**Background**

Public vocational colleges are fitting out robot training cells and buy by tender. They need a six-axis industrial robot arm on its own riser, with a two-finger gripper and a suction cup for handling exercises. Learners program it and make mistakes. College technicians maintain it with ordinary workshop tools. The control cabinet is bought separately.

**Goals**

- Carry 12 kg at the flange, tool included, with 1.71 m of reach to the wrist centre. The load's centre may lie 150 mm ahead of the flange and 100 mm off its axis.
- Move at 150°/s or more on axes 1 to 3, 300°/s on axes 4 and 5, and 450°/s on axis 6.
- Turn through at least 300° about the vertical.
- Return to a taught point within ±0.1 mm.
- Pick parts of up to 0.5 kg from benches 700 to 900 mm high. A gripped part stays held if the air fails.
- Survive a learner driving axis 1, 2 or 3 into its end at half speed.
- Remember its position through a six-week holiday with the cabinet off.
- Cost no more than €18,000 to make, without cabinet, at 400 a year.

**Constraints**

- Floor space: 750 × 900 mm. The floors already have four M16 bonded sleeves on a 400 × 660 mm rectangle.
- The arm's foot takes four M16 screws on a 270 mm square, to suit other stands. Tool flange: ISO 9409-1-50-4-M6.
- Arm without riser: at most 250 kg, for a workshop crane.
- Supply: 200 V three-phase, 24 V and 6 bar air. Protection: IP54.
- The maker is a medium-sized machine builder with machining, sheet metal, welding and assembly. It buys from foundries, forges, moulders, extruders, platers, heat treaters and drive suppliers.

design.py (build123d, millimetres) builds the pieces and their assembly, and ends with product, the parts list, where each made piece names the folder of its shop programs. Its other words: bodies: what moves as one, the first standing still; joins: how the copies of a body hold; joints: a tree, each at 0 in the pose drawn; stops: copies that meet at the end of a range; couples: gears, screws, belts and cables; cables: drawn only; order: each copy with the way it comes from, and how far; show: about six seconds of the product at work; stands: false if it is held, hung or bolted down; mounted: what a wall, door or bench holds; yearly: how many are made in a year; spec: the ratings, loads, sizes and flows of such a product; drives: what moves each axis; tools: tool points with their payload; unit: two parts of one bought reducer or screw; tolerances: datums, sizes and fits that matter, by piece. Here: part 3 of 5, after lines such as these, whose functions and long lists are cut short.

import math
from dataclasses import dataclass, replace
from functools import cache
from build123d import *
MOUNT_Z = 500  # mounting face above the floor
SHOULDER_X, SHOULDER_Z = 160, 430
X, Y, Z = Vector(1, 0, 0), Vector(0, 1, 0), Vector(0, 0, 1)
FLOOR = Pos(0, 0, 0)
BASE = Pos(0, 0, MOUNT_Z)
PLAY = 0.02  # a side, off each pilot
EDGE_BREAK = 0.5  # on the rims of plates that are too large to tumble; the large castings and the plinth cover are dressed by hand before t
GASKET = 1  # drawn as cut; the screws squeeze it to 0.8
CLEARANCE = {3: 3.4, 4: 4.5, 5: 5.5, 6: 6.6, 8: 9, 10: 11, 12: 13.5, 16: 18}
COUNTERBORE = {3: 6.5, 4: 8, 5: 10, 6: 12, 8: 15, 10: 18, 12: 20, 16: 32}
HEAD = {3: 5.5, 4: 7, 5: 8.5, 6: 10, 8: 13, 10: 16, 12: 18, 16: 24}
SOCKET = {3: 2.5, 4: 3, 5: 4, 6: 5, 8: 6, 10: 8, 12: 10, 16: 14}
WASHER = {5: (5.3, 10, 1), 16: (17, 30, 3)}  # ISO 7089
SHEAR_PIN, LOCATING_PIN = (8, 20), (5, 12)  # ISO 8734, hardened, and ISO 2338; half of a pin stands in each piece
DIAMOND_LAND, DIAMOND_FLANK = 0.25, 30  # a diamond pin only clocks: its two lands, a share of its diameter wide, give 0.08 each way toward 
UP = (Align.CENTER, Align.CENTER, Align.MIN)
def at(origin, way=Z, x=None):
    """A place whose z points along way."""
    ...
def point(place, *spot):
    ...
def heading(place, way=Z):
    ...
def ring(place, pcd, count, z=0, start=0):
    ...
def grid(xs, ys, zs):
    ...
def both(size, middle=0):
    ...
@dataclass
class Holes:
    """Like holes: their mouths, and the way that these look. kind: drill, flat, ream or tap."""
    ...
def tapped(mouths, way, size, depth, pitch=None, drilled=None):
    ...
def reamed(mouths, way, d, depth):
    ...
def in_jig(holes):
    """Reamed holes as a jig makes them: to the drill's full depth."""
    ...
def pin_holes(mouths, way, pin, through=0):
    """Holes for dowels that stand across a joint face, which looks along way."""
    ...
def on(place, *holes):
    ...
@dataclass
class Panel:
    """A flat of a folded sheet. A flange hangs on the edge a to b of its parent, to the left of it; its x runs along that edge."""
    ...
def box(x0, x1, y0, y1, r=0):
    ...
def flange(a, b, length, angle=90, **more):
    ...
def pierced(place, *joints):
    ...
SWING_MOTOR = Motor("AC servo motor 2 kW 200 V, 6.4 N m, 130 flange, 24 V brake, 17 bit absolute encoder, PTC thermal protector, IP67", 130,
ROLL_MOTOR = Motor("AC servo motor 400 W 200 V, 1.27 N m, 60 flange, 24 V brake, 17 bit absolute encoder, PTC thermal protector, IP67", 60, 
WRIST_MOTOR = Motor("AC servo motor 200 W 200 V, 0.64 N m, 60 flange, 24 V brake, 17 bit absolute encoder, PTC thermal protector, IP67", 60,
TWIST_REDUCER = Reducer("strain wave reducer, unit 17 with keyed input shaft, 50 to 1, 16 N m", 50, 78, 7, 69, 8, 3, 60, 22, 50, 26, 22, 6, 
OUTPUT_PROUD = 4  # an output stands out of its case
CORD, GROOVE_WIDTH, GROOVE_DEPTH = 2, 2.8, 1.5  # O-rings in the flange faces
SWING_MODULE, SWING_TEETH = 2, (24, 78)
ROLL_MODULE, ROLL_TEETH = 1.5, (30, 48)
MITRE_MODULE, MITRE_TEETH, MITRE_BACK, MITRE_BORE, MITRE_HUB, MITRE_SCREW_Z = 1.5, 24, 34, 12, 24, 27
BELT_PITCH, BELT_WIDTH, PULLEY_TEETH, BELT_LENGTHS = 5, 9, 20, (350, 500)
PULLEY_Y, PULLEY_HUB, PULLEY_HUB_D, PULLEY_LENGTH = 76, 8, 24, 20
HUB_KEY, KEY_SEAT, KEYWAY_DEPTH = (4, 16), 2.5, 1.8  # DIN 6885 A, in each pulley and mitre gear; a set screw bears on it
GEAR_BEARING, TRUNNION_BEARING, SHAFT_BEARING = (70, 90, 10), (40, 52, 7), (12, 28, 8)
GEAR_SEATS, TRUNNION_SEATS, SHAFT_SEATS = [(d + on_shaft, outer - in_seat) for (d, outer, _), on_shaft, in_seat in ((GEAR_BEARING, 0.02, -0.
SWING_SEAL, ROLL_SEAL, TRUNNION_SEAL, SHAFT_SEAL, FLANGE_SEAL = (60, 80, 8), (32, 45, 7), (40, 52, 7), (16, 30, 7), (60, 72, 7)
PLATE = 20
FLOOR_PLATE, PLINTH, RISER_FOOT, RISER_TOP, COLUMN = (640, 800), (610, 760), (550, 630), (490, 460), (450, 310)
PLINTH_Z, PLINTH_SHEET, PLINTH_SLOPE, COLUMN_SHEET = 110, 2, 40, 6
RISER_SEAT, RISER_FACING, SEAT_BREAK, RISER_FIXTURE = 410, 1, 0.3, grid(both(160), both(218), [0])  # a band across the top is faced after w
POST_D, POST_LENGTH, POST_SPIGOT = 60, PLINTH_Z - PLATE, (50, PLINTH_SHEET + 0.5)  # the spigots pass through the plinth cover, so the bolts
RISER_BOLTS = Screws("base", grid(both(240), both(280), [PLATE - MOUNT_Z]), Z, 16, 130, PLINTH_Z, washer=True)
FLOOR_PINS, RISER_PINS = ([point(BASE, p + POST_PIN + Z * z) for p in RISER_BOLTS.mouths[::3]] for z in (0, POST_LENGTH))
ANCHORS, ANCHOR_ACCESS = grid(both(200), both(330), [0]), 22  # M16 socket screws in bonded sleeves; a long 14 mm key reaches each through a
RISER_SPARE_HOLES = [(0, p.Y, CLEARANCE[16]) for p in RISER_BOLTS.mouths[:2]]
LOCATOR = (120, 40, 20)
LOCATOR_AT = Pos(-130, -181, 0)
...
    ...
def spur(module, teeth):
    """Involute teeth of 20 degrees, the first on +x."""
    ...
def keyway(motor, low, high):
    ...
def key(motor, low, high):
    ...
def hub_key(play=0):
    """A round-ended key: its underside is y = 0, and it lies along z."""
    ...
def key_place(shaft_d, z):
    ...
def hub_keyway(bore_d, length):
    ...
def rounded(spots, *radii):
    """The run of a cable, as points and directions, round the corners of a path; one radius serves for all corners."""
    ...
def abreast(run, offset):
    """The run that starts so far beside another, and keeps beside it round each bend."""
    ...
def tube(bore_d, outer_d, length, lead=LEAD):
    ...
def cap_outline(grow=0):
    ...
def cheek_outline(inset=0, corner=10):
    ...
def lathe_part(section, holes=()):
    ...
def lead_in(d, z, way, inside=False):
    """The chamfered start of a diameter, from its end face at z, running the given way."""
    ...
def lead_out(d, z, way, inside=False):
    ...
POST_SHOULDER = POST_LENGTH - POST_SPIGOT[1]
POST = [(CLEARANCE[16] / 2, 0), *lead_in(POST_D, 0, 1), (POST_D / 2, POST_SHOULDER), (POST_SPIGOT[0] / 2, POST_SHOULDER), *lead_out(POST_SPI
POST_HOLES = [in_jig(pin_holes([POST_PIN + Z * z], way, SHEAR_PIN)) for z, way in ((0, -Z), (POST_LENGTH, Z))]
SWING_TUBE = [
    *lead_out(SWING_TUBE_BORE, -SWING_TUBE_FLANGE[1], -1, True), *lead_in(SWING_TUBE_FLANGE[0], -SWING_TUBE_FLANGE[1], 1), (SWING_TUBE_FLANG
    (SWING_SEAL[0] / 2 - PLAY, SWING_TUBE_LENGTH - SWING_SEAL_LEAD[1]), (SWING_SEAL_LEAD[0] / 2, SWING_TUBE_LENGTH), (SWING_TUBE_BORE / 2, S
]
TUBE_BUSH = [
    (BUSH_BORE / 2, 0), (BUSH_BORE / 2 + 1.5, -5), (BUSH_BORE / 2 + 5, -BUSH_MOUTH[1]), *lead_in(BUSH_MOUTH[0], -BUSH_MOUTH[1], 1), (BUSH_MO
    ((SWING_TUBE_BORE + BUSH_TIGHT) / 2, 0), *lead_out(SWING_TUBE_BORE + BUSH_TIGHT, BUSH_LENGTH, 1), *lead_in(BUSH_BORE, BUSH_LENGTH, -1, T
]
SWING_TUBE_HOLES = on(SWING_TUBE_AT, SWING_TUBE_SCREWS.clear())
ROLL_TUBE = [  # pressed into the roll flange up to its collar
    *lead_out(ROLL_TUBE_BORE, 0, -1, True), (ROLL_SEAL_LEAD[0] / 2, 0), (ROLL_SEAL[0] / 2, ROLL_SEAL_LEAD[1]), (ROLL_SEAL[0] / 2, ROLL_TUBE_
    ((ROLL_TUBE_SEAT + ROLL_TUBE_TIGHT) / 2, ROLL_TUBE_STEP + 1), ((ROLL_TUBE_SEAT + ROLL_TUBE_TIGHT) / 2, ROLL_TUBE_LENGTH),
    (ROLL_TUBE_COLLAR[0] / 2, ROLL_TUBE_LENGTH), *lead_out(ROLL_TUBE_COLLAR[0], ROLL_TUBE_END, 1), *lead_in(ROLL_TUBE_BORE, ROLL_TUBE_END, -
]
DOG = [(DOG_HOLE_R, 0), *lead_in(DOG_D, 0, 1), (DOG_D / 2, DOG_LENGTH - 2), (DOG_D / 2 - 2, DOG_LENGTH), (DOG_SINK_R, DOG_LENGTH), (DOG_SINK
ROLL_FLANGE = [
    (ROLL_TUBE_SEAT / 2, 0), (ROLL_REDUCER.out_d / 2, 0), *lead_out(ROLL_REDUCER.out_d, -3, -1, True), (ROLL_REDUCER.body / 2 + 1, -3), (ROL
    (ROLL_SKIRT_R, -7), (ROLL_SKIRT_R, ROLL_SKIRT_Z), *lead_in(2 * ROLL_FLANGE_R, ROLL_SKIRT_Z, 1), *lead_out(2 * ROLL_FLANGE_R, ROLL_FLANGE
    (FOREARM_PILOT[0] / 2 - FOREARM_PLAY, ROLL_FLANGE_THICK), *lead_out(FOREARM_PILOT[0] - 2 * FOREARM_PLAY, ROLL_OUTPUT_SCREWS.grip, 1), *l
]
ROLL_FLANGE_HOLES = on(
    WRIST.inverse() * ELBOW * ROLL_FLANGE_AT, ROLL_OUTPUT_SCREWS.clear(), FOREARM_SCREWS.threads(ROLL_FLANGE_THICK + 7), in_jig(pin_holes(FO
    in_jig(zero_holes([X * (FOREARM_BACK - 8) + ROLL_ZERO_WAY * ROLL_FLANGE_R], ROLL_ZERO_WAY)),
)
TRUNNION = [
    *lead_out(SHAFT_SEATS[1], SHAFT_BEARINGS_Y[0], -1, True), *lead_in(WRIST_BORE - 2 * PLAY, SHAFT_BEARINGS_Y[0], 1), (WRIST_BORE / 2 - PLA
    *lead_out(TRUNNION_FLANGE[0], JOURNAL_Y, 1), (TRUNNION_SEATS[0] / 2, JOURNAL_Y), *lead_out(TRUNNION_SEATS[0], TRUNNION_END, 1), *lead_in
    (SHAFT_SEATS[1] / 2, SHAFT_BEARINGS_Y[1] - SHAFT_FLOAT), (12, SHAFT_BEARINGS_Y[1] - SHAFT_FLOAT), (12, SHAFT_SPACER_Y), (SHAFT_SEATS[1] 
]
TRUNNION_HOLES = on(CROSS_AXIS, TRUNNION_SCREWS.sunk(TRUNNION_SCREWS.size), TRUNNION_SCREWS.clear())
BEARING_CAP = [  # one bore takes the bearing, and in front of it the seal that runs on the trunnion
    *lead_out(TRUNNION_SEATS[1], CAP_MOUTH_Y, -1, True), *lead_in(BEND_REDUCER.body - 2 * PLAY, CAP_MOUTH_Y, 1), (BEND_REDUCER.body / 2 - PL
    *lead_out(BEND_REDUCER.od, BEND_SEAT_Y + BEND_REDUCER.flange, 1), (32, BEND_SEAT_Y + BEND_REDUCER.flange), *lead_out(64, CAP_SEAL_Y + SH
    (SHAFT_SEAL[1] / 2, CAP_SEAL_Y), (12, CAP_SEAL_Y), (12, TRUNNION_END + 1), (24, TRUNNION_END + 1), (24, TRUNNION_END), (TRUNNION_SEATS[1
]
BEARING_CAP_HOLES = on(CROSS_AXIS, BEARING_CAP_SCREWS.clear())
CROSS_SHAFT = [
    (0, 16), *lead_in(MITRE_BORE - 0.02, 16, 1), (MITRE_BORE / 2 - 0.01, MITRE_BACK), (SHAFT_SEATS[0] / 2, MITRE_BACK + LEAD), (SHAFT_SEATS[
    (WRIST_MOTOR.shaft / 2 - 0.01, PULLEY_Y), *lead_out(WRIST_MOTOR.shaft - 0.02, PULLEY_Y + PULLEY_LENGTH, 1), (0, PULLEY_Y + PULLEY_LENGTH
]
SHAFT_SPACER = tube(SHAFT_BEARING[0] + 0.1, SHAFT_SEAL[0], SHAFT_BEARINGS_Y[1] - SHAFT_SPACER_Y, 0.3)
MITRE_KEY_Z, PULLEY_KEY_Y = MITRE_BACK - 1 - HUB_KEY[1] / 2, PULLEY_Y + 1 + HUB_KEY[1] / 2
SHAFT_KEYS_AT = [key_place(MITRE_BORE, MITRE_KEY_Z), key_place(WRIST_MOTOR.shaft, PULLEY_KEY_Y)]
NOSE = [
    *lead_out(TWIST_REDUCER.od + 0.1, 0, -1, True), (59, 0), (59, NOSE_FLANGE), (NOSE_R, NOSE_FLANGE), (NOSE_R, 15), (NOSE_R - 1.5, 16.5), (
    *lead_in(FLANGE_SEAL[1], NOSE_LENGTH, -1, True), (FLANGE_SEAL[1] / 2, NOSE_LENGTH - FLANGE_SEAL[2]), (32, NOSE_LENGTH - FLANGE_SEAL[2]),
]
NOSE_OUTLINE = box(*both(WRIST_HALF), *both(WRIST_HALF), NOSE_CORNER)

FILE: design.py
NOSE_HOLES = on(TWIST_REDUCER_AT, NOSE_SCREWS.clear())
TOOL_FLANGE = [
    (0, -FLANGE_THICK), (TWIST_REDUCER.out_d / 2, -FLANGE_THICK), *lead_out(TWIST_REDUCER.out_d, -FLANGE_THICK - 3, -1, True), *lead_in(FLANGE_SEAL[0], -FLANGE_THICK - 3, 1), (FLANGE_SEAL[0] / 2, -8), (FLANGE_D / 2, -8),
    *lead_out(FLANGE_D, 0, 1), *lead_in(FLANGE_RECESS[0], 0, -1, True), (FLANGE_RECESS[0] / 2, -FLANGE_RECESS[1]), (0, -FLANGE_RECESS[1]),
]
TOOL_FLANGE_HOLES = on(TWIST_AXIS, TWIST_OUTPUT_SCREWS.clear(), STEM_SCREWS.threads(), reamed(STEM_DOWEL, X, FLANGE_DOWEL, 6))
STEM = [
    (0, -3), *lead_in(FLANGE_RECESS[0] - 2 * PLAY, -3, 1), (FLANGE_RECESS[0] / 2 - PLAY, 0), *lead_in(FLANGE_D, 0, 1), (FLANGE_D / 2, STEM_FLANGE), (STEM_D / 2, STEM_FLANGE),
    (STEM_D / 2, STEM_LENGTH - STEM_FLANGE), (STEM_HEAD_D / 2, STEM_LENGTH - STEM_FLANGE), *lead_out(STEM_HEAD_D, STEM_LENGTH, 1), (0, STEM_LENGTH),
]
STEM_HOLES = on(
    TWIST_AXIS, STEM_SCREWS.clear(back=True), reamed(STEM_DOWEL, -X, FLANGE_DOWEL, STEM_FLANGE + 1), TOOL_SCREWS.threads(STEM_FLANGE), pin_holes(TOOL_PINS, X, LOCATING_PIN, STEM_FLANGE),
    Holes([p + X * STEM_LENGTH for p in STEM_SCREWS.mouths], X, 12, STEM_FLANGE + 1),  # the driver reaches the flange screws through these
)


def make_plinth_post():
    return lathe_part(POST, POST_HOLES)


def make_swing_cable_tube():
    return lathe_part(SWING_TUBE, SWING_TUBE_HOLES)


def make_tube_bush():
    return lathe_part(TUBE_BUSH)


def make_roll_cable_tube():
    return lathe_part(ROLL_TUBE)


def make_shoulder_dog():
    return lathe_part(DOG)


def make_roll_flange():
    return lathe_part(ROLL_FLANGE, ROLL_FLANGE_HOLES)


def make_trunnion():
    return lathe_part(TRUNNION, TRUNNION_HOLES)


def make_shaft_spacer():
    return lathe_part(SHAFT_SPACER)


def make_bearing_cap():
    return lathe_part(BEARING_CAP, BEARING_CAP_HOLES)


def make_tool_flange():
    return lathe_part(TOOL_FLANGE, TOOL_FLANGE_HOLES)


def make_tool_stem():
    return lathe_part(STEM, STEM_HOLES)


def make_cross_shaft():
    with BuildPart() as shaft:
        revolve(Plane.XZ * sketch(CROSS_SHAFT), Axis.Z)
        cut(*(place * hub_key() for place in SHAFT_KEYS_AT))
    return shaft.part


def make_wrist_nose():
    with BuildPart() as nose:
        revolve(Plane.XZ * sketch(NOSE), Axis.Z)
        extrude(sketch(NOSE_OUTLINE), NOSE_LENGTH, mode=Mode.INTERSECT)
        machine(holes=NOSE_HOLES)
    return nose.part


# ================================================================ spur gears
def tip_r(module, teeth):
    return module * (teeth + 2) / 2


def pinion_section(motor, tip, hub_r, teeth_z, recess_r=None):
    start, web = motor.pilot + 1, motor.reach + HUB_OVERHANG
    recess = [(recess_r, teeth_z[1]), (recess_r, web)] if recess_r else []
    return [*lead_out(motor.shaft, start, -1, True), (hub_r, start), (hub_r, teeth_z[0]), (tip, teeth_z[0]), (tip, teeth_z[1]), *recess, (motor.shaft / 2, web)]


def wheel_section(pilot_d, bore_d, tip, width, hub=()):
    return [(bore_d / 2, 0), (pilot_d / 2, 0), *lead_out(pilot_d, -GEAR_PILOT, -1, True), (tip, -GEAR_PILOT), (tip, width - GEAR_PILOT), *hub, (bore_d / 2, hub[-1][1] if hub else width - GEAR_PILOT)]


GEAR_JOURNAL_Z = GEAR_BEARING_Z - SWING_GEAR_AT.position.Z
SWING_PINION_TEETH_Z, ROLL_PINION_TEETH_Z = (65, 89), (17, 30)
SWING_PINION = pinion_section(SWING_MOTOR, tip_r(SWING_MODULE, SWING_TEETH[0]), 18.5, SWING_PINION_TEETH_Z, 14)
ROLL_PINION = pinion_section(ROLL_MOTOR, tip_r(ROLL_MODULE, ROLL_TEETH[0]), 15, ROLL_PINION_TEETH_Z, 12)
SWING_GEAR = wheel_section(SWING_INPUT_D, SWING_BORE, tip_r(SWING_MODULE, SWING_TEETH[1]), SWING_GEAR_WIDTH,
                           [(37.5, SWING_GEAR_WIDTH - GEAR_PILOT), (37.5, GEAR_JOURNAL_Z), (GEAR_SEATS[0] / 2, GEAR_JOURNAL_Z), *lead_out(GEAR_SEATS[0], GEAR_JOURNAL_Z + GEAR_BEARING[2] - 1, 1)])
ROLL_GEAR = wheel_section(ROLL_INPUT_D, ROLL_BORE, tip_r(ROLL_MODULE, ROLL_TEETH[1]), ROLL_GEAR_WIDTH)
SWING_GEAR_HOLES, ROLL_GEAR_HOLES = on(SWING_GEAR_AT, SWING_GEAR_SCREWS.clear(back=True)), on(ROLL_GEAR_AT, ROLL_GEAR_SCREWS.clear())


def gear(section, module, teeth, low, high, motor=None, holes=()):
    with BuildPart() as wheel:
        revolve(Plane.XZ * sketch([(min(r, tip_r(module, teeth) - 2.5 * module), z) for r, z in section]), Axis.Z)
        if motor:
            cut(keyway(motor, 0, high))
        machine(holes=holes)
        extrude(spur(module, teeth).cut(Face(Wire.make_circle(tip_r(module, teeth) - 3 * module))).moved(Pos(0, 0, low)), high - low, Z)
    return wheel.part


def make_swing_pinion():
    return gear(SWING_PINION, SWING_MODULE, SWING_TEETH[0], *SWING_PINION_TEETH_Z, SWING_MOTOR)


def make_swing_gear():
    return gear(SWING_GEAR, SWING_MODULE, SWING_TEETH[1], -GEAR_PILOT, SWING_GEAR_WIDTH - GEAR_PILOT, holes=SWING_GEAR_HOLES)


def make_roll_pinion():
    return gear(ROLL_PINION, ROLL_MODULE, ROLL_TEETH[0], *ROLL_PINION_TEETH_Z, ROLL_MOTOR)


def make_roll_gear():
    return gear(ROLL_GEAR, ROLL_MODULE, ROLL_TEETH[1], -GEAR_PILOT, ROLL_GEAR_WIDTH - GEAR_PILOT, holes=ROLL_GEAR_HOLES)


# ================================================================ sheet and plate
def sheet_part(panel, thick, holes=()):
    with BuildPart() as part:
        fold(panel, thick)
        machine(holes=holes)
    return part.part


def plate_part(name):
    """A plate, its rim chamfered on both faces."""
    with BuildPart() as plate:
        add(sheet_part(*SHEETS[name]))
        for face, size in zip((0, -1), PLATE_BREAKS[name]):
            chamfer(plate.faces().sort_by(Axis.Z)[face].outer_wire().edges(), size)
    return plate.part


def centred(size, r=0):
    return box(*both(size[0] / 2), *both(size[1] / 2), r)


def plinth_panel():
    spread = PLINTH_SLOPE * math.sqrt(0.5)
    a, b = (round(side / 2 - spread - 2 * PLINTH_SHEET) for side in PLINTH)
    edges, flanges, grow = [(-a, b), (a, b), (a, -b), (-a, -b)], [], int(spread)
    for p, q in zip(edges, edges[1:] + edges[:1]):
        inset = (Vector(q) - Vector(p)).normalized() * PLINTH_SHEET
        n = math.dist(p, q) - 2 * PLINTH_SHEET
        skirt = flange((-grow, PLINTH_SLOPE), (n + grow, PLINTH_SLOPE), int(POST_SHOULDER - spread) - 3, 45)
        flanges.append(Panel([(0, 0), (n, 0), (n + grow, PLINTH_SLOPE), (-grow, PLINTH_SLOPE)], flanges=[skirt], a=Vector(p) + inset, b=Vector(q) - inset, angle=45))
    return Panel(box(-a, a, -b, b), [(p.X, p.Y, POST_SPIGOT[0] + 0.5) for p in RISER_BOLTS.mouths] + [(p.X, p.Y, ANCHOR_ACCESS) for p in ANCHORS], flanges=flanges)


def column_panel():
    half, height, leg = COLUMN[1] / 2 - 2 * COLUMN_SHEET - 3, MOUNT_Z + RISER_FACING - PLINTH_Z - 2 * PLATE, COLUMN[0] / 2 - 2 * COLUMN_SHEET - 3
    return Panel(box(-half, half, 0, height), flanges=[flange((-half, 0), (-half, height), leg, radius=COLUMN_SHEET + 3), flange((half, height), (half, 0), leg, radius=COLUMN_SHEET + 3)])


def hood_panel():
    back, front, half, n = BOX_BACK - HOOD_REACH, BOX_BACK - 8, BOX_HALF - 2 * HOOD_SHEET, HOOD_REACH - 10
    cheek = [(0, 0), (n, 0), (n, HOOD_DROP, 3), (n - 22, HOOD_DROP, 3), (0, 20)]
    outline = [(back, -half), (front, -half), (front, 4 - half), (BOX_BACK + 24, 4 - half, 4), (BOX_BACK + 24, half - 4, 4), (front, half - 4), (front, half), (back, half)]
    return Panel(outline, pierced(FLOOR, HOOD_SCREWS), flanges=[
        flange((back, 2 - half), (back, half - 2), 20, -90),
        Panel(cheek, a=(back + 2, half), b=(front, half), angle=-90), Panel([(n - u, *rest) for u, *rest in cheek], a=(front, -half), b=(back + 2, -half), angle=-90),
    ])


FREE_RUN = rounded([Z * (CHIMNEY_Z + CABLE_CLAMP[2]), *SLACK_LOOP, BASE_CLAMP - X * CABLE_CLAMP[1]], *SLACK_RADII)  # from clamp to clamp, 0.7 m of loose, greased torsion cable take the swing of axis 1
CABLE_CLAMPS_AT = [at(BASE_CLAMP, X, abreast(FREE_RUN, X)[-1][0] - FREE_RUN[-1][0]), Pos(0, 0, CHIMNEY_Z)]


def cable_bracket_panel():
    bend, half, foot = 2 * HOOD_SHEET, CABLE_BRACKET_HALF, 13
    back, front, low = BOX_BACK - GASKET + bend, BASE_CLAMP.X - bend, CABLE_BRACKET_Z + bend
    edge, peg = [(back, foot), (back + 20, foot), (front - 10, half), (front, half)], point(CABLE_CLAMPS_AT[0], CLAMP_PEG_AT)
    return Panel([(x, -y) for x, y in edge] + edge[::-1], flanges=[
        flange((back, -foot), (back, foot), 46, holes=[(foot, p.Z - low, CLEARANCE[5]) for p in CABLE_BRACKET_SCREWS.mouths]),
        flange((front, half), (front, -half), BASE_CLAMP.Z - low + half, holes=[(half, BASE_CLAMP.Z - low, CABLE_CLAMP[0]), (half - peg.Y, peg.Z - low, CLAMP_PEG[0])]),
    ])


def plug_bracket_panel():
    (edge, wall, low, high), bend = PLUG_BRACKET, 2 * HOOD_SHEET
    holes = [(p.position.Y, p.position.Z, SOCKET_THREAD[0] + 0.3) for p in SOCKETS_AT]
    return Panel([(edge, low, 4), (wall - bend, low), (wall - bend, high), (edge, high, 4)], holes, flanges=[flange((wall - bend, high), (wall - bend, low), PLUG_BRACKET_FOOT)])


def pressure_ring_panel(k, joint):
    bore_d, d = PRESSURE_RINGS[k]
    return Panel(centred((d, d), d / 2), [(0, 0, bore_d), *pierced(PRESSURE_RINGS_AT[k], joint)])


def swing_guard_panel():
    bend, crown = 2 * COVER_SHEET, SWING_GUARD_BEND + COVER_SHEET
    half, low, high, deep = SWING_GUARD_HALF - bend, SWING_GUARD_Z[0], SWING_GUARD_Z[1] - crown, SWING_GUARD_Y[1] - SWING_GUARD_Y[0]
    n, drop = high - 2 - low, SWING_MOTOR_Z + bend - low
    v0, v1 = both(27, SWING_MOTOR_Y - SWING_GUARD_Y[0] - bend)
    side = [(0, 0), (SWING_GUARD_Z[1] - low, 0, SWING_GUARD_BEND), (SWING_GUARD_Z[1] - low, deep - bend), (0, deep - bend), (0, v1), (drop, v1), (drop, v0), (0, v0)]
    feet = [(27 + p.Y - SWING_MOTOR_Y, p.X - SWING_GUARD_HALF - COVER_SHEET, CLEARANCE[5]) for p in SWING_GUARD_SCREWS.mouths[2:]]
    return Panel(box(-half, half, low, high), flanges=[
        Panel(side, flanges=[flange((drop, v0), (drop, v1), 20, -90, holes=feet)], a=(-half, low), b=(-half, low + n)),
        Panel([(n - u, *rest) for u, *rest in side], flanges=[flange((n - drop, v1), (n - drop, v0), 20, -90, holes=feet)], a=(half, low + n), b=(half, low)),
        flange((-half, high), (half, high), deep - crown, radius=SWING_GUARD_BEND),
    ])


def shoulder_guard_panel():
    bend = 2 * COVER_SHEET
    half, near, far, top = GUARD_HALF - bend, -GUARD_Y[0] - bend, -GUARD_Y[1], GUARD_Z[1] - bend
    n, skirt, step, eave = near - 1 - far, top - GUARD_Z[0], near - 1 + GUARD_STEP[0], top - GUARD_STEP[1]
    front = [(0, 0), (n, 0), (n, eave - 22), (n + 21, eave - 22, 3), (n + 21, eave, 3), (step, eave), (step, skirt, 6), (0, skirt)]
    return Panel(box(-half, half, far, near), flanges=[
        flange((-half, far), (-half, near - 1), 110),
        Panel(front, [(near - 1 + p.Y, top - p.Z, CLEARANCE[5]) for p in GUARD_FRONT_SCREWS.mouths + GUARD_TAB_SCREW.mouths], a=(half, near - 1), b=(half, far)),
        flange((1 - half, near), (half - 1, near), skirt, holes=[(p.X - SHOULDER_X + half - 1, top - p.Z, CLEARANCE[5]) for p in GUARD_END_SCREWS.mouths]),
    ])


def guard_bracket_panel():
    x, y = SHOULDER_X + SHOULDER_PAD / 2 - 2 * PANEL_SHEET, GUARD_Y[0] + COVER_SHEET + 2 * PANEL_SHEET
    return Panel([(97, y), (x, y), (x, -102), (150, -102), (120, -73, 4), (97, -73, 4)], pierced(FLOOR, BRACKET_SCREWS), flanges=[flange((x - 3, y), (97, y), 21), flange((x, -102), (x, y + 3), 21)])


def duct_panel():
    bend, n = 2 * COVER_SHEET, DUCT_Z[1] - DUCT_Z[0]
    half, wall = DUCT_HALF - bend, DUCT_HEIGHT - 2 * bend

    def side(a, b):
        holes = [(abs(p.Z - a[1]), p.X - DUCT_HALF - COVER_SHEET, CLEARANCE[6]) for p in DUCT_SCREWS.mouths[2:]]
        return flange(a, b, wall, flanges=[flange((0, wall), (n, wall), DUCT_BRIM - DUCT_HALF, -90, holes=holes)])

    return Panel(box(-half, half, *DUCT_Z), flanges=[side((-half, DUCT_Z[0]), (-half, DUCT_Z[1])), side((half, DUCT_Z[1]), (half, DUCT_Z[0]))])


def hose_bar_panel():
    (x0, x1), (x2, x3) = (both(BAR_PAD[0] / 2, p.position.X) for p in CLAMPS_AT)
    edge = [(x0, BAR_PAD[1] / 2 + 6, 4), (x1, BAR_PAD[1] / 2 + 6, 4), (x1, BAR_WIDTH / 2, 8), (x2, BAR_WIDTH / 2, 8), (x2, BAR_PAD[1] / 2 + 6, 4), (x3, BAR_PAD[1] / 2 + 6, 4)]
    return Panel([(x, -y, r) for x, y, r in edge] + edge[::-1])


def window(place, fitting, size):
    spot = (place.inverse() * fitting).position
    return box(*both(size[0] / 2, spot.X), *both(size[1] / 2, spot.Y), 2)


def air_port(place):
    return tapped([place.position], heading(place), 12, PANEL_SHEET + 2, 1)


COLUMN_AT = [Rot(0, 0, turn) * at((COLUMN[0] / 2, 0, PLINTH_Z + PLATE), -X, -Y) for turn in (0, 180)]
GUARD_BRACKET_AT = Pos(0, 0, SWING_MOTOR_Z + GUARD_SPACER)
SHEETS = {  # flat, thickness, holes that are drilled afterwards
    "floor_plate": (Panel(centred(FLOOR_PLATE, 5)), PLATE, [*on(BASE.inverse(), RISER_BOLTS.threads(PLATE)), Holes([p + Z * PLATE for p in ANCHORS], Z, CLEARANCE[16], PLATE + 1), in_jig(pin_holes(FLOOR_PINS, Z, SHEAR_PIN))]),
    "plinth_cover": (plinth_panel(), PLINTH_SHEET),
    "riser_foot": (Panel(centred(RISER_FOOT, 5), pierced(FLOOR, RISER_BOLTS) + RISER_SPARE_HOLES, [centred((COLUMN[0] - 60, COLUMN[1] - 60), 30)]), PLATE, on(Pos(0, 0, PLINTH_Z), in_jig(pin_holes(RISER_PINS, -Z, SHEAR_PIN)))),
    "riser_shell": (column_panel(), COLUMN_SHEET),
    "riser_top": (Panel(centred(RISER_TOP, 5)), PLATE, on(Pos(0, 0, -PLATE), Holes(RISER_FIXTURE, Z, CLEARANCE[6], PLATE + 1), FOOT_BOLTS.threads(PLATE), LOCATOR_SCREWS.threads(PLATE), reamed(FOOT_DOWELS, Z, 12, PLATE + 1))),
    "connector_plate": (Panel(CONNECTOR_PLATE, pierced(CONNECTOR_PLATE_AT, CONNECTOR_PLATE_SCREWS), [window(CONNECTOR_PLATE_AT, p, INLET_WINDOW[::-1]) for p in INLETS_AT]), PANEL_SHEET,
                        on(CONNECTOR_PLATE_AT, INLET_SCREWS.threads(PANEL_SHEET), EARTH_SCREW.threads(PANEL_SHEET), CABLE_BRACKET_SCREWS.threads(PANEL_SHEET), air_port(AIR_INLET_AT))),
    "cable_bracket": (cable_bracket_panel(), HOOD_SHEET),
    "plug_bracket": (plug_bracket_panel(), HOOD_SHEET, on(PLUG_BRACKET_AT, PLUG_BRACKET_SCREWS.threads(HOOD_SHEET))),
    "shoulder_pressure_ring": (pressure_ring_panel(0, SHOULDER_OUTPUT_SCREWS), PRESSURE_RING_THICK),
    "elbow_pressure_ring": (pressure_ring_panel(1, ELBOW_OUTPUT_SCREWS), PRESSURE_RING_THICK),
    "connector_gasket": (Panel(CONNECTOR_PLATE, pierced(CONNECTOR_PLATE_AT, CONNECTOR_PLATE_SCREWS), [box(*BOX_WINDOW, 10)]), GASKET),
    "connector_hood": (hood_panel(), HOOD_SHEET),
    "battery_cover": (Panel(HATCH, pierced(HATCH_AT, HATCH_SCREWS)), COVER_SHEET, [reamed([Vector(x, y, COVER_SHEET) for x, y, d in pierced(HATCH_AT, BOARD_SCREWS)], Z, STANDOFF_D, COVER_SHEET + 1)]),
    "battery_gasket": (Panel(HATCH, pierced(HATCH_AT, HATCH_SCREWS), [box(*HATCH_WINDOW, 6)]), GASKET),
    "swing_motor_guard": (swing_guard_panel(), COVER_SHEET),
    "shoulder_motor_guard": (shoulder_guard_panel(), COVER_SHEET),
    "guard_bracket": (guard_bracket_panel(), PANEL_SHEET, on(GUARD_BRACKET_AT, GUARD_END_SCREWS.threads(), GUARD_FRONT_SCREWS.threads())),
    "harness_cover": (duct_panel(), COVER_SHEET),
    "rear_gasket": (Panel(REAR_PLATE, pierced(REAR_PLATE_AT, REAR_PLATE_SCREWS), [box(-40, 78, 109, 199, 5)]), GASKET),

    "clip_plate": (Panel(CLIP_PLATE, pierced(CLIP_PLATE_AT, CLIP_PLATE_SCREWS)), PANEL_SHEET, on(CLIP_PLATE_AT, TURRET_CLIP_SCREW.threads(PANEL_SHEET))),
    "rear_plate": (Panel(REAR_PLATE, pierced(REAR_PLATE_AT, REAR_PLATE_SCREWS), [window(REAR_PLATE_AT, USER_PLUG_AT, (26, 52))]), PANEL_SHEET,
                   on(REAR_PLATE_AT, USER_PLUG_SCREWS.threads(PANEL_SHEET), ARM_EARTH_SCREW.threads(PANEL_SHEET), air_port(AIR_OUTLET_AT))),
    "valve_plate": (Panel(box(*VALVE_PLATE, 5), pierced(FLOOR, STAND_SCREWS, CLAMP_SCREWS[0])), VALVE_PLATE_THICK, on(Pos(0, 0, VALVE_PLATE_Z), BAR_SCREWS.threads(), VALVE_SCREWS.threads(VALVE_PLATE_THICK))),
    "hose_bar": (hose_bar_panel(), BAR_THICK, on(Pos(0, 0, BAR_Z), BAR_SCREWS.clear(), *(s.clear(back=True) for s in CLAMP_SCREWS))),
    "motor_plate": (Panel(centred(MOTOR_PLATE, 7), [(0, 0, WRIST_MOTOR.spigot + 0.2)], [box(*both(4.5, p.X), *both(2.25, p.Y), 2.25) for p in MOTOR_PLATE_SLOTS]), MOTOR_PLATE[2], on(WRIST_MOTORS_AT[0], WRIST_MOTOR_SCREWS[0].threads())),
    "cover_gasket": (Panel(cheek_outline(), pierced(COVERS_AT[0], COVER_SCREWS[0]), [cheek_outline(CHEEK_RIM)]), GASKET),
}
PLATE_BREAKS = {**dict.fromkeys(("floor_plate", "riser_foot", "hose_bar"), (EDGE_BREAK, EDGE_BREAK)), "riser_top": (EDGE_BREAK, EDGE_BREAK + RISER_FACING)}  # below, above


def make_floor_plate():
    return plate_part("floor_plate")


def make_plinth_cover():
    return sheet_part(*SHEETS["plinth_cover"])


def make_riser_foot():
    return plate_part("riser_foot")


def make_riser_shell():
    return sheet_part(*SHEETS["riser_shell"])


def make_riser_top():
    with BuildPart() as top:
        add(plate_part("riser_top"))
        cut(prism(sketch(centred((RISER_TOP[0], RISER_SEAT))), PLATE - RISER_FACING, PLATE))
        chamfer(top.edges().filter_by(Axis.X).group_by(Axis.Z)[-1].sort_by(Axis.Y)[1:-1], SEAT_BREAK)
    return top.part


def make_connector_plate():
    return sheet_part(*SHEETS["connector_plate"])


def make_cable_bracket():
    return sheet_part(*SHEETS["cable_bracket"])


def make_plug_bracket():
    return sheet_part(*SHEETS["plug_bracket"])


def make_shoulder_pressure_ring():
    return sheet_part(*SHEETS["shoulder_pressure_ring"])


def make_elbow_pressure_ring():
    return sheet_part(*SHEETS["elbow_pressure_ring"])


def make_connector_gasket():
    return sheet_part(*SHEETS["connector_gasket"])


def make_connector_hood():
    return sheet_part(*SHEETS["connector_hood"])


def make_battery_cover():
    return sheet_part(*SHEETS["battery_cover"])


def make_battery_gasket():
    return sheet_part(*SHEETS["battery_gasket"])


def make_swing_motor_guard():
    return sheet_part(*SHEETS["swing_motor_guard"])


def make_shoulder_motor_guard():
    return sheet_part(*SHEETS["shoulder_motor_guard"])


def make_guard_bracket():
    return sheet_part(*SHEETS["guard_bracket"])


def make_harness_cover():
    return sheet_part(*SHEETS["harness_cover"])


def make_rear_plate():
    return sheet_part(*SHEETS["rear_plate"])


def make_rear_gasket():
    return sheet_part(*SHEETS["rear_gasket"])


def make_clip_plate():
    return sheet_part(*SHEETS["clip_plate"])


def make_valve_plate():
    return sheet_part(*SHEETS["valve_plate"])


def make_hose_bar():
    return plate_part("hose_bar")


def make_motor_plate():
    return sheet_part(*SHEETS["motor_plate"])


def make_cover_gasket():
    return sheet_part(*SHEETS["cover_gasket"])


# ================================================================ milled, sawn and moulded pieces
def tee(foot, web, root, tip):
    """A web on the middle of a foot, with the radii at its root and tip."""
    return [(s * y, z, r) for s in (1, -1) for y, z, r in [(foot[1] / 2, 0, 0), (foot[1] / 2, foot[2], 2), (web[0] / 2, foot[2], root), (web[0] / 2, web[1], tip)][::s]]


def buffer_drilling(height):
    return [Holes([p + Z * z for p in BUFFER_HOLES], Z, *hole) for z, *hole in ((height, WASHER[5][1] + 1, height - BUFFER_SLEEVE[2], "flat"), (BUFFER_SLEEVE[2], BUFFER_SLEEVE[1] - SLEEVE_TIGHT, BUFFER_SLEEVE[2] + 1))]


def guide_hole(length):
    return [Holes([Vector(0, length / 2, GUIDE_HEIGHT)], Y, GUIDE_HOLE, length + 1)]


LOCATOR_OUTLINE, BUFFER_OUTLINE = centred(LOCATOR, 6), centred(BUFFER, 6)
SWING_STOP_OUTLINE, SWING_PAD_OUTLINE, SWING_DOG_OUTLINE = centred(SWING_STOP, 2), centred((SWING_PAD[0], SWING_PAD_LENGTH), 3), tee(SWING_DOG, SWING_TONGUE, 9, 3)
LOCATOR_HOLES = on(LOCATOR_AT, LOCATOR_SCREWS.clear())
SWING_DOG_HOLES = on(SWING_DOG_AT, SWING_DOG_SCREWS.clear(back=True), in_jig(pin_holes(SWING_DOG_PINS, Z, SHEAR_PIN)))
STAND_HOLES = on(STAND_AT, Holes([p + Z * STAND[0] for p in STAND_SCREWS.mouths], Z, CLEARANCE[6], STAND[0] + 1))
BRACKET_HOLES = [
    TOOL_SCREWS.sunk(BRACKET_THICK - TOOL_SCREWS.grip), TOOL_SCREWS.clear(), GRIPPER_SCREWS.clear(back=True),
    in_jig(pin_holes(TOOL_PINS, -X, LOCATING_PIN)), in_jig(pin_holes([point(GRIPPER_AT, p) for p in GRIPPER_PINS], heading(GRIPPER_AT), LOCATING_PIN)),
    tapped([CUP_AT.position], heading(CUP_AT), 10, BRACKET_THICK + 2, 1), TIE_SCREWS.threads(), HOSE_CLIP_SCREWS.threads(),
]
FINGER_OUTLINE = [(y + JAW[1] / 2, z, r) for y, z, r in [(0, 2, 0), (FINGER_ROOT, 2, 1), (FINGER_ROOT, FINGER_LENGTH - 8, 4), (3, FINGER_LENGTH, 2), (-13, FINGER_LENGTH, 1), (-13, 80, 0), (-5, 68, 7), (-13, 56, 0), (-13, 44, 2), (0, 31, 7)]]
FINGER_DRILLING, TIP_DRILLING = on(JAWS_AT[0], FINGER_SCREWS[0].sunk(1), FINGER_SCREWS[0].clear(), TIP_SCREWS[0].threads()), on(JAWS_AT[0], TIP_SCREWS[0].clear())
TIP_OUTLINE = [(y + JAW[1] / 2, z + FINGER_LENGTH, r) for y, z, r in [(FINGER_ROOT, -20, 0), (FINGER_ROOT + TIP_BACK, -20, 1), (FINGER_ROOT + TIP_BACK, TIP_HOOK, 3), (-13, TIP_HOOK, 1), (-13, 0.2, 0), (FINGER_ROOT, 0.2, 7)]]


def bracket_outline():
    mitre = BRACKET_THICK * math.tan(math.radians(WING_ANGLE / 2))
    wing = [(point(WINGS_AT[0], x, 0, z), r) for x, z, r in ((0, 0, 2), (WING, 0, 2), (WING, -BRACKET_THICK, 2), (mitre, -BRACKET_THICK, 16))]
    return [(p.X, p.Z, r) for p, r in wing] + [(p.X, -p.Z, r) for p, r in wing[::-1]]


def make_locating_block():
    with BuildPart() as block:
        extrude(sketch(LOCATOR_OUTLINE), LOCATOR[2])
        machine(holes=LOCATOR_HOLES)
    return block.part


def buffer_part(height):
    with BuildPart() as pad:
        extrude(sketch(BUFFER_OUTLINE), height)
        machine(holes=buffer_drilling(height))
    return pad.part


def make_buffer():
    return buffer_part(BUFFER[2])


def make_front_buffer():
    return buffer_part(FRONT_BUFFER_HEIGHT)


def make_rear_buffer():
    return buffer_part(REAR_BUFFER_HEIGHT)


def make_swing_stop():
    with BuildPart() as stop:
        extrude(sketch(SWING_STOP_OUTLINE), SWING_STOP[2])
        machine(holes=guide_hole(SWING_STOP[1]))
    return stop.part


def make_swing_pad():
    with BuildPart() as pad:
        extrude(sketch(SWING_PAD_OUTLINE), SWING_PAD[1])
        machine(holes=guide_hole(SWING_PAD_LENGTH))
    return pad.part


def make_swing_dog():
    with BuildPart() as dog:
        extrude(Plane.YZ * sketch(SWING_DOG_OUTLINE), SWING_DOG[0] / 2, both=True)
        machine(holes=SWING_DOG_HOLES)
    return dog.part


def make_valve_stand():
    side, length = STAND
    with BuildPart() as stand:
        Box(side, length, side, align=UP)
        machine(holes=STAND_HOLES)
    return stand.part


def make_tool_bracket():
    with BuildPart() as bracket:
        extrude(Plane.XZ * sketch(bracket_outline()), BRACKET_WIDTH / 2, both=True)
        machine(holes=BRACKET_HOLES)
    return bracket.part


def make_finger():
    with BuildPart() as finger:
        extrude(Plane.YZ * sketch(FINGER_OUTLINE), FINGER_THICK / 2, both=True)
        machine(holes=FINGER_DRILLING)
    return finger.part


def make_finger_tip():
    with BuildPart() as tip:
        extrude(Plane.YZ * sketch(TIP_OUTLINE), TIP_WIDTH / 2, both=True)
        machine(holes=TIP_DRILLING)
    return tip.part


def cap_skin():
    return drafted(cap_outline(), 0, 0, CAP_LENGTH, (0, 4), draft=CAP_DRAFT)


def cap_notches():
    return [drafted(sketch(box(*both(width / 2, x), *both(8, z))), 0, 0, height, (0, CAP_FILLET), draft=CAP_NOTCH_LEAN) for (width, height), x, z in ((CAP_NOTCH, DROP_HOLE[0], CAP[1] / 2), (CAP_DRAIN, 0, -CAP[1] / 2))]


def cap_room():
    return drafted(cap_outline(-CAP_WALL), 0, 0, CAP_LENGTH - CAP_WALL, (0, 1.5), draft=CAP_DRAFT)


def make_motor_cap():
    with BuildPart() as cap:
        add(cap_skin())
        low, high, rear = (point(CAP_AT.inverse(), p) for p in CAP_SCREWS.mouths)
        for a, b in ((low, high), (rear, rear)):  # ears
            blend(cap, drafted(sketch(box(*sorted((a.X * 0.7, a.X + math.copysign(7, a.X))), a.Y - 10, b.Y + 10, 4)), a.Z, a.Z, a.Z + CAP_EAR), CAP_FILLET)
        cut(cap_room(), *cap_notches())
        machine(holes=[CAP_SCREWS.clear().on(CAP_AT)])
    return cap.part


def make_battery_board():
    with BuildPart() as board:
        Box(*BOARD, align=UP)
        with Locations(BOARD_HOLES):
            Hole(1.6)
        with Locations([CELL_AT + p for p in CELL_PEGS]):
            Hole(1.3)
    return board.part


# ================================================================ bought parts
def make_screw(kind, size, length):
    """ISO 4762 cap screw or ISO 7380 button screw."""
    r, head, tip = size / 2, HEAD[size] / 2, min(0.12 * size, 0.6)
    top = [(head, 0), (head, 0.9 * size), (head - 0.09 * size, size)] if kind == "Cap screw" else [(0.95 * size, 0), (0.95 * size, 0.1 * size), (0.7 * size, 0.45 * size, 0.6 * size), (0.4 * size, 0.55 * size)]
    height = top[-1][1]
    with BuildPart() as screw:
        revolve(Plane.XZ * sketch([(0, -length), (r - tip, -length), (r, tip - length), (r, 0), *top, (0, height)]), Axis.Z)
        with BuildSketch(Plane.XY.offset(height)):
            RegularPolygon((SOCKET[size] if kind == "Cap screw" else 0.6 * size) / 2, 6, major_radius=False)
        extrude(amount=-0.55 * height, mode=Mode.SUBTRACT)
    return screw.part


def socketed(section, across, depth):
    with BuildPart() as part:
        revolve(Plane.XZ * sketch(section), Axis.Z)
        with BuildSketch(Plane.XY.offset(section[-1][1])):
            RegularPolygon(across / 2, 6, major_radius=False)
        extrude(amount=-depth, mode=Mode.SUBTRACT)
    return part.part


SET_SCREW = 5


def make_set_screw():  # ISO 4026 M4
    return socketed([(0, -SET_SCREW), (1.5, -SET_SCREW), (2, 0.5 - SET_SCREW), (2, 0), (0, 0)], 2, 2)


def make_grease_plug():  # DIN 908 M10x1
    return socketed([(0, -8), (4.4, -8), (5, -7.4), (5, 0), (7, 0), (7, 3), (0, 3)], 5, 5)


def make_dowel(d, length):
    return lathe_part(tube(0, d, length, d / 10))


def make_diamond_pin(d, length):
    """The round shank lies below z = 0; the head is relieved along x."""
    r, land, end, lead = d / 2 - PLAY, DIAMOND_LAND * d / 2, length / 2, d / 10
    slope = math.tan(math.radians(DIAMOND_FLANK))
    waist = land + slope * math.sqrt(r * r - land * land)
    with BuildPart() as pin:
        revolve(Plane.XZ * sketch([(0, 0), (r, 0), (r, end - lead), (r - lead, end), (0, end)]), Axis.Z)
        extrude(sketch([(waist, 0), (0, waist / slope), (-waist, 0), (0, -waist / slope)]), end, mode=Mode.INTERSECT)
        revolve(Plane.XZ * sketch([(0, -end), (d / 2 - lead, -end), (d / 2, lead - end), (d / 2, 0), (0, 0)]), Axis.Z)
    return pin.part


def make_hub_key():  # DIN 6885 A
    with BuildPart() as part:
        with BuildSketch():
            SlotOverall(HUB_KEY[1], HUB_KEY[0])
        extrude(amount=HUB_KEY[0])
        chamfer(part.faces().sort_by(Axis.Z)[0].edges() + part.faces().sort_by(Axis.Z)[-1].edges(), 0.2)
    return part.part


def make_standoff():  # blind; its hexagon head, which sinks flush into the sheet, is left off
    return lathe_part([(0, 0), (STANDOFF_D / 2, 0), (STANDOFF_D / 2, STANDOFF), (1.5, STANDOFF), (1.5, STANDOFF / 2), (0, STANDOFF / 2)])


def make_backup_cell():  # AA, in its holder, from the plus pin; two pegs sit in the board
    with BuildPart() as cell:
        add(prism(sketch(box(-3, 55, *both(8.5), 1)), 0, 4))
        add([prism(sketch(box(x, x + 3.5, *both(8.5))), 0, 15) for x in (-3, 51.5)])
        add(turned(box(0, 7.25, 0.5, 51.5), at((0, 0, 9), X)))
        add([turned(box(0, 1.3, -BOARD[2], 1), Pos(*p)) for p in CELL_PEGS])
    return cell.part


def make_eye_bolt():  # DIN 580 M12
    with BuildPart() as bolt:
        revolve(Plane.XZ * sketch([(0, -20.5), (5, -20.5), (6, -19.5), (6, 0), (15, 0), (15, 4), (9, 10), (0, 10)]), Axis.Z)
        with Locations(at((0, 0, 27.5), Y)):
            Torus(21, 6)
    return bolt.part


def make_bearing(d, outer, width):
    """Inner ring, and outer ring with balls and seals."""
    between, raceway = d + 0.32 * (outer - d), d + 0.22 * (outer - d)
    with BuildPart() as inner_ring:
        add(turned([(d / 2, 0.3), (d / 2 + 0.3, 0), (between / 2, 0), (between / 2, width), (d / 2 + 0.3, width), (d / 2, width - 0.3)]))
        cut(turned(box(raceway / 2, outer / 2, *both(width / 5, width / 2))))
    with BuildPart() as outer_ring:
        add(turned(tube(between + 0.1, outer, width, 0.3)))
        add(turned(box(raceway / 2 + 0.05, between / 2 + 1, *both(width / 5 - 0.05, width / 2))))  # the row of balls, as one rib
    return inner_ring.part, outer_ring.part


def make_shaft_seal(d, outer, width):  # DIN 3760 A
    return lathe_part([(d / 2 + 1, 0), (outer / 2, 0), (outer / 2, width), (outer / 2 - 1.5, width), (outer / 2 - 1.5, 1.5), (d / 2 + 2, 1.5), (d / 2 + 2, width - 1), (d / 2, width - 1.5), (d / 2, width - 2.5)])


def make_o_ring(d):
    with BuildPart() as seal:
        Torus((d + CORD) / 2, CORD / 2)
    return seal.part


def groove(spigot, way):
    """O-ring groove round a spigot, in the face z = 0, from the inside out."""
    r = spigot / 2 + 1 + (CORD - GROOVE_WIDTH) / 2
    return [(r, 0), (r, way * GROOVE_DEPTH), (r + GROOVE_WIDTH, way * GROOVE_DEPTH), (r + GROOVE_WIDTH, 0)]


def make_motor(m):
    """Stator in its frame, brake, encoder, and rotor with its bearings and key."""
    core, journal, back = 0.27 * m.side, m.shaft / 2 + 2, -m.stator - m.brake
    power, signal = (Pos(p) * Solid.make_box(1.8 * m.socket, m.socket + 8, 0.7 * m.encoder, Plane((-0.9 * m.socket, -m.socket / 2 - 8, -0.35 * m.encoder))) for p in m.sockets())
    with BuildPart() as stator:
        with BuildSketch():
            RegularPolygon(m.side / 2, 8, major_radius=False, rotation=22.5)
        extrude(amount=-m.stator)
        extrude(sketch(centred((m.side, m.side), m.side / 16)), -m.flange)
        add(turned([(0, 0), (m.spigot / 2 - PLAY, 0), *lead_out(m.spigot - 2 * PLAY, m.pilot, 1), (0, m.pilot)]))
        cut(turned([(0, m.pilot), (journal + 0.03, m.pilot), (journal + 0.03, -m.flange), (core + 1, -m.flange), (core + 1, 8 - m.stator), (journal + 0.03, 8 - m.stator), (journal + 0.03, -m.stator), (0, -m.stator)]))
        if m.spigot_seal:
            cut(turned(box(m.spigot / 2 - GROOVE_DEPTH, m.spigot / 2, *both(GROOVE_WIDTH / 2, m.pilot / 2))))
        elif m.end_screw:
            cut(turned(groove(m.spigot, -1)))
        machine(holes=[Holes(ring(FLOOR, m.pcd, 4, start=45), Z, CLEARANCE[m.screw], m.flange, "flat")])
    with BuildPart() as brake:
        add(turned([(journal + 1, -m.stator), (m.side / 2 - 0.5, -m.stator), (m.side / 2 - 0.5, back), (journal + 1, back), (journal + 1, back + 6), (core + 2, back + 6), (core + 2, back + 11), (journal + 1, back + 11)]))
        add(power)
    with BuildPart() as encoder:
        add(turned([(journal + 1, back), (m.side / 2 - 4, back), (m.side / 2 - 4, back - m.encoder, 2), (0, back - m.encoder), (0, back - 12), (journal + 1, back - 12)]))
        add(signal)
    with BuildPart() as rotor:
        add(turned([(0, m.reach), *lead_in(m.shaft - 0.02, m.reach, -1), (m.shaft / 2 - 0.01, m.pilot + 1), (journal, m.pilot + 1), (journal, -m.flange - 0.2), (core, -m.flange - 0.2), (core, 8.2 - m.stator), (journal, 8.2 - m.stator),
                    (journal, back + 10.7), (core, back + 10.7), (core, back + 6.3), (journal, back + 6.3), (journal, back - 10), (0, back - 10)]))
        if m.end_screw:
            add(key(m, m.pilot + 5, m.reach - 2))
            machine(holes=[Holes([Z * m.reach], Z, m.end_screw, 2.5 * m.end_screw, "flat")])
        else:
            add(key_place(m.shaft, PULLEY_KEY_Y - BELT_ROOM_Y) * hub_key(0.01))
    return stator.part, brake.part, encoder.part, rotor.part


def make_reducer(u):
    """Case, and output on its bearing."""
    inner, top, floor = u.input_d / 2 + 0.05, u.out_z - OUTPUT_PROUD, 4 - u.depth
    with BuildPart() as case:
        add(turned([(inner, -u.depth), *lead_in(u.body - 2 * PLAY, -u.depth, 1), (u.body / 2 - PLAY, 0), *(groove(u.body, 1) if u.out_seal else ()), (u.od / 2, 0), (u.od / 2, u.flange), (u.body / 2 - PLAY, u.flange),
                    *lead_out(u.body - 2 * PLAY, top, 1), (u.out_d / 2 + 0.03, top), (u.out_d / 2 + 0.03, top - 4), (u.out_d / 2 + 2.05, top - 4), (u.out_d / 2 + 2.05, floor), (inner, floor)]))
        machine(holes=[Holes(ring(FLOOR, u.pcd, u.count, u.flange, 180 / u.count), Z, CLEARANCE[u.screw], u.flange, "flat")])
        if u.sunk:
            machine(holes=[Holes(ring(FLOOR, u.pcd, u.count, u.flange, 180 / u.count), Z, COUNTERBORE[u.screw], u.sunk, "flat")])
    with BuildPart() as output:
        add(turned([(inner, floor + 0.1), (u.out_d / 2 + 2, floor + 0.1), (u.out_d / 2 + 2, top - 4.1), (u.out_d / 2 - PLAY, top - 4.1), *lead_out(u.out_d - 2 * PLAY, u.out_z, 1), (inner, u.out_z)]))
        if u.out_seal:
            cut(turned(groove(u.out_seal, -1), Pos(0, 0, u.out_z)))
        if u.pin_pcd:
            machine(holes=[pin_holes(u.pin(), Z, SHEAR_PIN)])
        machine(holes=[Holes(ring(FLOOR, u.out_pcd, u.out_count, u.out_z), Z, u.out_screw, 2.5 * u.out_screw, "flat")])
    return case.part, output.part


def make_hollow_input(u, bore_d, hub_d, hub_z, pcd, screw):
    section = [(bore_d / 2, -hub_z), *lead_in(hub_d - 2 * PLAY, -hub_z, 1), (hub_d / 2 - PLAY, -u.depth - 0.2), (u.input_d / 2, -u.depth - 0.2), (u.input_d / 2, u.out_z - 2), (bore_d / 2, u.out_z - 2)]
    return lathe_part(section, [Holes(ring(FLOOR, pcd, 6, -hub_z), -Z, screw, 2 * screw - 0.2, "flat")])


def make_input_gear(u, m, end):
    web = m.reach + HUB_OVERHANG
    with BuildPart() as shaft:
        add(turned([*lead_out(m.shaft, m.pilot + 1, -1, True), (u.input_d / 2, m.pilot + 1), *lead_out(u.input_d, end, 1), (COUNTERBORE[m.end_screw] / 2, end), (COUNTERBORE[m.end_screw] / 2, web + INPUT_WEB),
                    (CLEARANCE[m.end_screw] / 2, web + INPUT_WEB), (CLEARANCE[m.end_screw] / 2, web), (m.shaft / 2, web)]))
        cut(keyway(m, 0, web))
    return shaft.part


def make_input_shaft(u, d, end, key_z, shim=0):
    shoulder = shim - u.depth - 2
    with BuildPart() as shaft:
        add(turned([(0, -end), *lead_in(d - 0.02, -end, 1), (d / 2 - 0.01, shoulder), (u.input_d / 2, shoulder), (u.input_d / 2, u.out_z - 2), (0, u.out_z - 2)]))
        cut(key_place(d, -key_z) * hub_key())
    return shaft.part


PULLEY_R = PULLEY_TEETH * BELT_PITCH / math.tau - 0.57  # over the teeth


def make_pulley(flanged=True):
    """The driven pulleys have no flanges, so that a belt slides on and off with both pulleys in place."""
    with BuildPart() as pulley:
        with BuildSketch(Plane.XY.offset(PULLEY_HUB + 1)):
            Circle(PULLEY_R)
            with PolarLocations(PULLEY_R - 0.6, PULLEY_TEETH):
                Circle(1.6, mode=Mode.SUBTRACT)
        extrude(amount=PULLEY_LENGTH - PULLEY_HUB - 2)
        with Locations((0, 0, PULLEY_HUB), (0, 0, PULLEY_LENGTH - 1)):
            Cylinder(PULLEY_R + (2.5 if flanged else -2.5), 1, align=UP)
        Cylinder(PULLEY_HUB_D / 2, PULLEY_HUB, align=UP)
        Hole(WRIST_MOTOR.shaft / 2)
        cut(hub_keyway(WRIST_MOTOR.shaft, PULLEY_LENGTH))
        machine(holes=[Holes([Vector(0, PULLEY_HUB_D / 2, PULLEY_HUB / 2)], Y, 4, PULLEY_HUB_D / 2, "flat")])
    return pulley.part


def make_belt(span):
    with BuildPart() as belt:
        with BuildSketch(Plane.XY.offset((PULLEY_LENGTH + PULLEY_HUB - BELT_WIDTH) / 2)):
            SlotCenterToCenter(span, 2 * PULLEY_R + 3.4)
            SlotCenterToCenter(span, 2 * PULLEY_R, mode=Mode.SUBTRACT)
            with GridLocations(BELT_PITCH, 2 * PULLEY_R - 1, round(span / BELT_PITCH) + 1, 2):
                Circle(1.45)
        extrude(amount=BELT_WIDTH)
    return belt.part


def make_mitre_gear():
    """Straight teeth; the apex of the cones is the origin."""
    r, m, toe, lean = MITRE_MODULE * MITRE_TEETH / 2, MITRE_MODULE, 0.72, math.sqrt(0.5)
    flank = [(-1.6 * m, 0.95 * m), (-0.5 * m, 0.87 * m), (0, 0.73 * m), (0.5 * m, 0.54 * m), (m, 0.3 * m)]
    heel = [Vector(r + h * lean, s * w, r - h * lean) for s in (1, -1) for h, w in flank[::s]]
    root = (r - 1.25 * m * lean, r + 1.25 * m * lean)
    tooth = Solid.make_loft([Wire.make_polygon([p * f for p in heel]) for f in (toe, 1)], ruled=True)
    with BuildPart() as wheel:
        add(turned([(MITRE_BORE / 2, 0.69 * root[1]), (0.69 * root[0], 0.69 * root[1]), (1.03 * root[0], 1.03 * root[1]), (1.03 * root[0], 22), (MITRE_HUB / 2, 22),
                    (MITRE_HUB / 2, MITRE_BACK - 1), (8, MITRE_BACK - 1), (8, MITRE_BACK), (MITRE_BORE / 2, MITRE_BACK)]))
        with PolarLocations(0, MITRE_TEETH):
            add(tooth)
        cut(hub_keyway(MITRE_BORE, MITRE_BACK))
        machine(holes=[Holes([Vector(0, MITRE_HUB / 2, MITRE_SCREW_Z)], Y, 4, MITRE_HUB / 2, "flat")])
    return wheel.part


def footed(size, foot, holes, inset):
    """Adds a housing on a foot with screw holes at both ends."""
    extrude(sketch(centred(size, 3)), foot)
    extrude(sketch(centred((size[0], size[1] - 2 * inset), 4)), size[2])
    machine(holes=[Holes([p + Z * foot for p in holes], Z, CLEARANCE[4], foot, "flat")])


def make_inlet():
    with BuildPart() as inlet:
        footed(INLET, INLET_SCREWS.grip, grid(both(INLET_HOLES[0] / 2), both(INLET_HOLES[1] / 2), [0]), 10)
        extrude(sketch(centred((INLET_WINDOW[0] - 2, INLET_WINDOW[1] - 2), 2)), -18)
        cut(prism(sketch(centred(INLET_WINDOW, 2)), 12, INLET[2]))
        with Locations(grid(both(8), range(-35, 36, 10), [12])):
            Cylinder(1.25, 10, align=UP)
    return inlet.part


def make_user_plug():
    with BuildPart() as plug:
        footed((*USER_PLUG[:2], 24), USER_PLUG_SCREWS.grip, grid([0], both(33), [0]), 10)
        loft([Pos(0, 0, 24) * sketch(centred((USER_PLUG[0] - 2, 54), 4)), Pos(0, -12, USER_PLUG[2]) * sketch(centred((26, 26), 10))])
        extrude(sketch(centred((24, 50), 2)), -12)
        add(prism(sketch(centred((USER_PLUG[0] + 14, 56), 2)), 17, 22))  # locking lever
    return plug.part


def make_air_union():
    with BuildPart() as union:
        add(turned([(2, -18), (6, -18), (6, 16), (2, 16)]))
        with BuildSketch():
            RegularPolygon(8, 6, major_radius=False)
            Circle(2, mode=Mode.SUBTRACT)
        extrude(amount=7)
    return union.part


def make_panel_socket():
    r, inner, floor = SOCKET_THREAD[0] / 2, PLUG_THREAD[0] / 2, SOCKET_NOSE - PLUG_NOSE - 2
    return lathe_part([(0, -SOCKET_BACK), (r - 2, -SOCKET_BACK), (r, -HOOD_SHEET - 4), (r + 2, -HOOD_SHEET - 4), (r + 2, -HOOD_SHEET), (r, -HOOD_SHEET),
                       *lead_out(2 * r, SOCKET_NOSE, 1), (inner, SOCKET_NOSE), (inner, floor), (0, floor)])


def make_socket_nut():
    with BuildPart() as nut:
        with BuildSketch():
            RegularPolygon(SOCKET_NUT[0] / 2, 6, major_radius=False)
            Circle(SOCKET_THREAD[0] / 2, mode=Mode.SUBTRACT)
        extrude(amount=SOCKET_NUT[1])
    return nut.part


def make_round_plug():
    d = PLUG_THREAD[0]
    return lathe_part([(0, -PLUG_NOSE), *lead_in(d, -PLUG_NOSE, 1), (d / 2, 0), (PLUG_D / 2, 0), (PLUG_D / 2, 12), (PLUG_D / 2 - 1, 12), (PLUG_D / 2 - 1, 30), (4.5, PLUG_LENGTH), (0, PLUG_LENGTH)])


def make_earth_lug():  # DIN 46234 ring lug
    with BuildPart() as lug:
        extrude(wrap([(0, 0, LOCK_WASHER[1] / 2), (LUG_LENGTH - 8, 0, 2)]), LUG_THICK)
        Hole(LOCK_WASHER[0] / 2)
        add(turned(tube(2.3, 4.2, 8, 0.2), at((LUG_LENGTH - 8, 0, 2.2), X)))
    return lug.part


def make_cable_clamp():
    seat, length, collar = CABLE_CLAMP
    with BuildPart() as clamp:
        add(turned([(0, -length), (seat / 2 - 1, -length), (seat / 2 + 0.5, 3 - length), (seat / 2 + 0.5, 0), (seat / 2 + 3, 0), (seat / 2 + 3, collar), (0, collar)]))
        extrude(wrap([(0, 0, seat / 2), (CLAMP_PEG_AT.X, CLAMP_PEG_AT.Y, CLAMP_PEG[0])]), collar)
        add(turned(box(0, CLAMP_PEG[0] / 2, -CLAMP_PEG[1], 0), Pos(CLAMP_PEG_AT)))
        for d, (x, y), _ in BUNDLE.values():
            with Locations((x, y)):
                Hole(d / 2)
    return clamp.part


def make_harness_clip():
    with BuildPart() as clip:
        extrude(sketch(box(2, CLIP_HOLE + 5, *both(CLIP_WIDTH / 2 - 0.5), 2)), CLIP_LEG)
        add(turned(tube(HARNESS_D, 2 * CLIP_R, CLIP_WIDTH), at((0, -CLIP_WIDTH / 2, CLIP_R), Y)))
        machine(holes=[Holes([Vector(CLIP_HOLE, 0, CLIP_LEG)], Z, CLEARANCE[5], CLIP_LEG, "flat")])
    return clip.part


def make_conduit_elbow():
    with BuildPart() as fitting:
        with BuildLine(Plane.XZ) as way:
            FilletPolyline((0, 0), (0, ENTRY_MOUTH.Z), (ENTRY_MOUTH.X, ENTRY_MOUTH.Z), radius=ENTRY_BEND)
        extrude(sketch(centred(ENTRY_FLANGE, 8)), ENTRY_FLANGE[2])
        for d, mode in ((HARNESS_D + 6, Mode.ADD), (HARNESS_D + 0.4, Mode.SUBTRACT)):
            with BuildSketch():
                Circle(d / 2)
            sweep(path=way.line, mode=mode)
        add(turned(tube(HARNESS_D + 0.4, ENTRY_HOLE - 0.6, 7), Pos(0, 0, -7)))
        machine(holes=[ENTRY_SCREWS.clear().on(ENTRY_AT)])
    return fitting.part


def make_throttle():
    with BuildPart() as throttle:
        revolve(Plane.XZ * sketch([(0, -4), (2.5, -4), (2.5, 0), (5, 0), (5, 14), (1.5, 14), (1.5, 18), (3.5, 18), (3.5, 23), (0, 23)]), Axis.Z)
        add(turned(tube(4, 8.4, 17), at((0, 3, THROTTLE_Z), Y)))
    return throttle.part


def make_anchor_plug():
    r = ANCHOR_ACCESS / 2
    return lathe_part([(0, 1), (r + 1, 1), (r + 2, 0), (r + 0.1, 0), (r + 0.1, -PLINTH_SHEET), (r + 0.8, -PLINTH_SHEET), (r - 1, -PLINTH_SHEET - 3), (0, -PLINTH_SHEET - 3)])


def drop_holes():
    for x, d in DROP_CABLES:
        with Locations((x, 0)):
            Hole(d / 2)
